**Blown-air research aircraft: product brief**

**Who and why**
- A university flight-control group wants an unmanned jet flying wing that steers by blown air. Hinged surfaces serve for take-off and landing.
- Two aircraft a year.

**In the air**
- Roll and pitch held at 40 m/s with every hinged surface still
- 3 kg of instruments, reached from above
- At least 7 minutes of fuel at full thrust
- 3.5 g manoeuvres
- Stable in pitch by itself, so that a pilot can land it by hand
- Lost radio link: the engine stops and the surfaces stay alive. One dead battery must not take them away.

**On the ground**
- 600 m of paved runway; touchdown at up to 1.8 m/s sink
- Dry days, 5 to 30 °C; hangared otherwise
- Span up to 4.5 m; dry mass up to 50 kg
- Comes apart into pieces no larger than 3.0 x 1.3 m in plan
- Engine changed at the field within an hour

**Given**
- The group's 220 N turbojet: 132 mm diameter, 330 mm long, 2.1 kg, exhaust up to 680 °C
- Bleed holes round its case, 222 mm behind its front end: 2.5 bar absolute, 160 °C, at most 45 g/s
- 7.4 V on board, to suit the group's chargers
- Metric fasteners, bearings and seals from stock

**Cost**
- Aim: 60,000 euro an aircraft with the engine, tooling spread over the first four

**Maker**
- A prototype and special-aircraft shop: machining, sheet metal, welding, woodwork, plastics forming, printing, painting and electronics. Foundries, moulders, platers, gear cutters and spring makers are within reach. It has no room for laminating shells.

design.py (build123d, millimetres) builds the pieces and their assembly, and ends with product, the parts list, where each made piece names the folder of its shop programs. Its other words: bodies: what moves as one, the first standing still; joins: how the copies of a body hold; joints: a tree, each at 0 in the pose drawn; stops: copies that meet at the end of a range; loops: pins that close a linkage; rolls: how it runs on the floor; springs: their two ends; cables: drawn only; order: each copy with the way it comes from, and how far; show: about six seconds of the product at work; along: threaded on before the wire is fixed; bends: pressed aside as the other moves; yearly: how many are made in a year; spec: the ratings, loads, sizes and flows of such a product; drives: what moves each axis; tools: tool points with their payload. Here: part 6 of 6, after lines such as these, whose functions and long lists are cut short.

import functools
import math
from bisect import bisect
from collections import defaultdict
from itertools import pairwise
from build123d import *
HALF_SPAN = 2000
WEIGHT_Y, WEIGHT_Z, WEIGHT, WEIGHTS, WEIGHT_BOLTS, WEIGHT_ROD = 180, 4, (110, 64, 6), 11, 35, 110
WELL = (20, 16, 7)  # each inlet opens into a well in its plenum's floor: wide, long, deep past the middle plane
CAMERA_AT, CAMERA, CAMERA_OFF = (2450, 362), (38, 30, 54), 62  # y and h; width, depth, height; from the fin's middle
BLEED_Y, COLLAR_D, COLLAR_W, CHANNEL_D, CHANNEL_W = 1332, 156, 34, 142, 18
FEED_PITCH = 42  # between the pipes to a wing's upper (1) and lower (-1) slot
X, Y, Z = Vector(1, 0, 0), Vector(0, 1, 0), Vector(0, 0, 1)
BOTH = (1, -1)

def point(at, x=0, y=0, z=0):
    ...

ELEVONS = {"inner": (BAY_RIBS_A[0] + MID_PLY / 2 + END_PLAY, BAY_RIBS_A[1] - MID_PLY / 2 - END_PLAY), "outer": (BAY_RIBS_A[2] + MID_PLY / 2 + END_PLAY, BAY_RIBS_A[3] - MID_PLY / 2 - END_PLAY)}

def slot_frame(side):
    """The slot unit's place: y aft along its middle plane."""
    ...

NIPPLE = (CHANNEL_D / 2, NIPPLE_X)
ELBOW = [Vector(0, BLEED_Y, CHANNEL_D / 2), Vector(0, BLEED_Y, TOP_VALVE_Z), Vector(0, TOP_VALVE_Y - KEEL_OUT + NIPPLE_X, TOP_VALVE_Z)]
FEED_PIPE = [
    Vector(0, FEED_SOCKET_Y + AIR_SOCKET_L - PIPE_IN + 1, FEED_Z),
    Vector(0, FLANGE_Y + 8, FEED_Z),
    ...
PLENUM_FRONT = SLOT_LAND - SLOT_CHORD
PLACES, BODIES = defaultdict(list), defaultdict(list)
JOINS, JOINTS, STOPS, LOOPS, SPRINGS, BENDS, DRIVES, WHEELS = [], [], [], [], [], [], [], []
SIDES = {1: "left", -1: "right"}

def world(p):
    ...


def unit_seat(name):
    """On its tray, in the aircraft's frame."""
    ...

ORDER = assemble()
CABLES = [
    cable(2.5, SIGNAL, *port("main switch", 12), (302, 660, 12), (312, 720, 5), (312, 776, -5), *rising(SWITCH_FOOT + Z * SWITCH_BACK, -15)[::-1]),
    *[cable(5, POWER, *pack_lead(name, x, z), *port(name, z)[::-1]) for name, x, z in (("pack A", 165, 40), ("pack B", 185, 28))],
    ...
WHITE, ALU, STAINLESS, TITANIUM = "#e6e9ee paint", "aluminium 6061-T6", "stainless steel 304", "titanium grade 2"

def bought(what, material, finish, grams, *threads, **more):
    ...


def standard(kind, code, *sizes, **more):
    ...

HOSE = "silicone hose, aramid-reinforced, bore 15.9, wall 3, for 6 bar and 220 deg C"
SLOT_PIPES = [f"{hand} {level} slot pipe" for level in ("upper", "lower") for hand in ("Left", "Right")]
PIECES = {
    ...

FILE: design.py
    "Camera": bought("flight test camera 5 V 2 W", "PC", "dark grey plastic", 90, (4, 0.7, [0, 0, -CAMERA[2] / 2], [0, 0, 7 - CAMERA[2] / 2])),
    "Guide pin": bought("heavy coiled spring pin ISO 8748, 4 x 14", "spring steel", "blackened steel", 1.05),
    "Grommet": bought("rubber grommet for an 8 mm hole, bore 5, panel 1.5", "rubber NBR", "black rubber", 0.3),
    "Bump ring": bought("polyurethane buffer ring 12 x 22 x 6, 90 Shore A", "polyurethane rubber", "black rubber", 2),
    **{name: bought(HOSE, "silicone", "red rubber", grams) for name, grams in (("Union hose", 5), ("Left cross hose", 140), ("Right cross hose", 143))},
    "Hose clip": bought("worm-drive hose clip 16 to 25, band 9, DIN 3017, stainless", STAINLESS, "stainless steel", 12),
    "Wing pipe lagging": bought("glass fibre heat sleeve for 550 deg C, bore 16, wall 3", "glass felt", "white felt", 10),
    **{name: bought(f"steatite spacer {size}", "steatite ceramic", "white ceramic", grams) for name, size, grams in (("Nozzle standoff", "10 x 4.2 x 12", 2.1), ("Firewall spacer", "10 x 4.2 x 8", 1.4), ("Shield spacer", "6 x 3.2 x 25", 1.4))},
    "Metal lock nut M4": bought("all-metal prevailing torque nut M4, DIN 980 V, stainless A4", "stainless steel 316", "stainless steel", 0.9, (4, 0.7, [0, 0, 0], [0, 0, 4.2])),
    "Spacer M3x6": bought("round spacer M3 x 6, bore 3.2, outside 6, nylon", "PA6", "white plastic", 0.14),
    "Large washer M5": bought("large or penny washer ISO7093 M5, 15 x 1, zinc steel", "zinc steel", "zinc steel", 1.2),
    **standard("Pushrod", "ROD", "M3x65"),
    **standard("Rod", "ROD", f"M6x{WEIGHT_ROD}"),
    **standard("Washer", "ISO7089", "M6"),
    **standard("Jam nut", "ISO4032", "M3"),
    **standard("Plain nut", "ISO4032", "M3", material=TITANIUM, finish="titanium"),
    **standard("Plain nut", "ISO4032", "M4", material=STAINLESS, finish="stainless steel"),
    **standard("Nut", "ISO10511", "M3", "M4", "M5", "M6"),
    **standard("Screw", "ISO4762", "M3x5", "M3x8", "M3x10", "M3x12", "M3x16", "M4x14", "M5x12", "M5x16", "M5x20", "M5x30", "M5x55"),
    **standard("Stainless screw", "ISO4762", "M4x25", material="stainless steel 316", finish="stainless steel"),
    **standard("Screw", "ISO7045", "M2x3"),
    **standard("Button screw", "ISO7380", "M3x5", "M3x6", "M3x14", "M3x35", "M4x8", "M4x10", "M5x10", finish="stainless steel"),
    **standard("Countersunk screw", "ISO10642", "M3x8", finish="blackened steel"),
    **standard("Tapping screw", "TAPPING", "2.9x9.5"),
    **standard("Insert", "INSERT", "M3x12", "M5x8"),
    **standard("Pin", "ISO2338", "2x24", "3x20", "3x30", "10x50"),
    **standard("O-ring", "ORING", "3.3x1", "13.5x1.5", "16x2", "132x2", material="rubber FKM"),
}


def surfaces(left, right, rudders):
    return {**{f"{hand} {name} elevon": angle for hand, angle in (("left", left), ("right", right)) for name in ELEVONS}, "left rudder": rudders, "right rudder": rudders}


def bleed(valve, start, end):
    return {"of": "air", "bar": 2, "in": world(start), "out": world(end), "open": {valve: 90}, "shut": {valve: 0}, "bore": 4}


def slot_well(side, level):
    return point(slot_frame(side), side * level * FEED_PITCH / 2, PLENUM_FRONT + WELL[1] / 2)


FLOWS = [bleed(f"{hand} air valve", (side * (NIPPLE[0] + 10), BLEED_Y, 0), slot_well(side * level, level)) for side, hand in SIDES.items() for level in BOTH]
FLOWS.append(bleed("nozzle air valve", ELBOW[0] + Z * 10, FEED_PIPE[-1] + Z * 5))
AIR_WAYS = ("Bleed collar", "Bleed nipple", "Bleed stub", "Bleed elbow", "Valve body", "Body air pipe", "Air banjo", "Short air pipe", *SLOT_PIPES, "Nozzle air pipe", "Left slot body", "Right slot body")
HOT = {**dict.fromkeys(("Jet pipe-1", "Nozzle-1", "Nozzle-2", "Nozzle tongue-1", "Nozzle lip-1", "Nozzle fence-1", "Nozzle fence-2"), 680), **{f"{name}-{k + 1}": 160 for name in AIR_WAYS for k in range(len(PLACES[name]))}}

product = {
    "name": "Blown-air flying wing",
    "yearly": 2,
    "pieces": PIECES,
    "bodies": {"airframe": [], **BODIES},
    "joins": JOINS,
    "joints": JOINTS,
    "stops": STOPS,
    "loops": LOOPS,
    "springs": SPRINGS,
    "bends": BENDS,
    "drives": DRIVES,
    "rolls": {"along": [0, -1, 0], "wheels": WHEELS},
    "tools": [{"on": "Logger tray-1", "at": world(unit_seat("Data logger").position), "payload_kg": 3}],
    "cables": CABLES,
    "order": ORDER,
    "show": [
        {"move": {**surfaces(18, -18, 22), "steering": 25, "engine": 360}, "seconds": 1},
        {"move": {**surfaces(-18, 18, -22), "steering": -25, "engine": 1080}, "seconds": 1.2},
        {"move": {**surfaces(0, 0, 0), "steering": 0, "nozzle air valve": 45, "engine": 2160}, "seconds": 0.8},
        {"move": {**surfaces(15, 15, 0), "roll": 900, "engine": 4320}, "seconds": 1.5},
        {"move": {**surfaces(0, 0, 0), "roll": 1500, "left air valve": 90, "nozzle air valve": 0, "engine": 6480}, "seconds": 1},
        {"move": {"roll": 2000, "left air valve": 0, "right air valve": 90, "nozzle air valve": 90, "engine": 8640}, "seconds": 1},
    ],
    "spec": {"grams": 45000, "size": [2 * HALF_SPAN, None, None], "volts": 7.4, "flows": FLOWS, "hot": HOT},
}
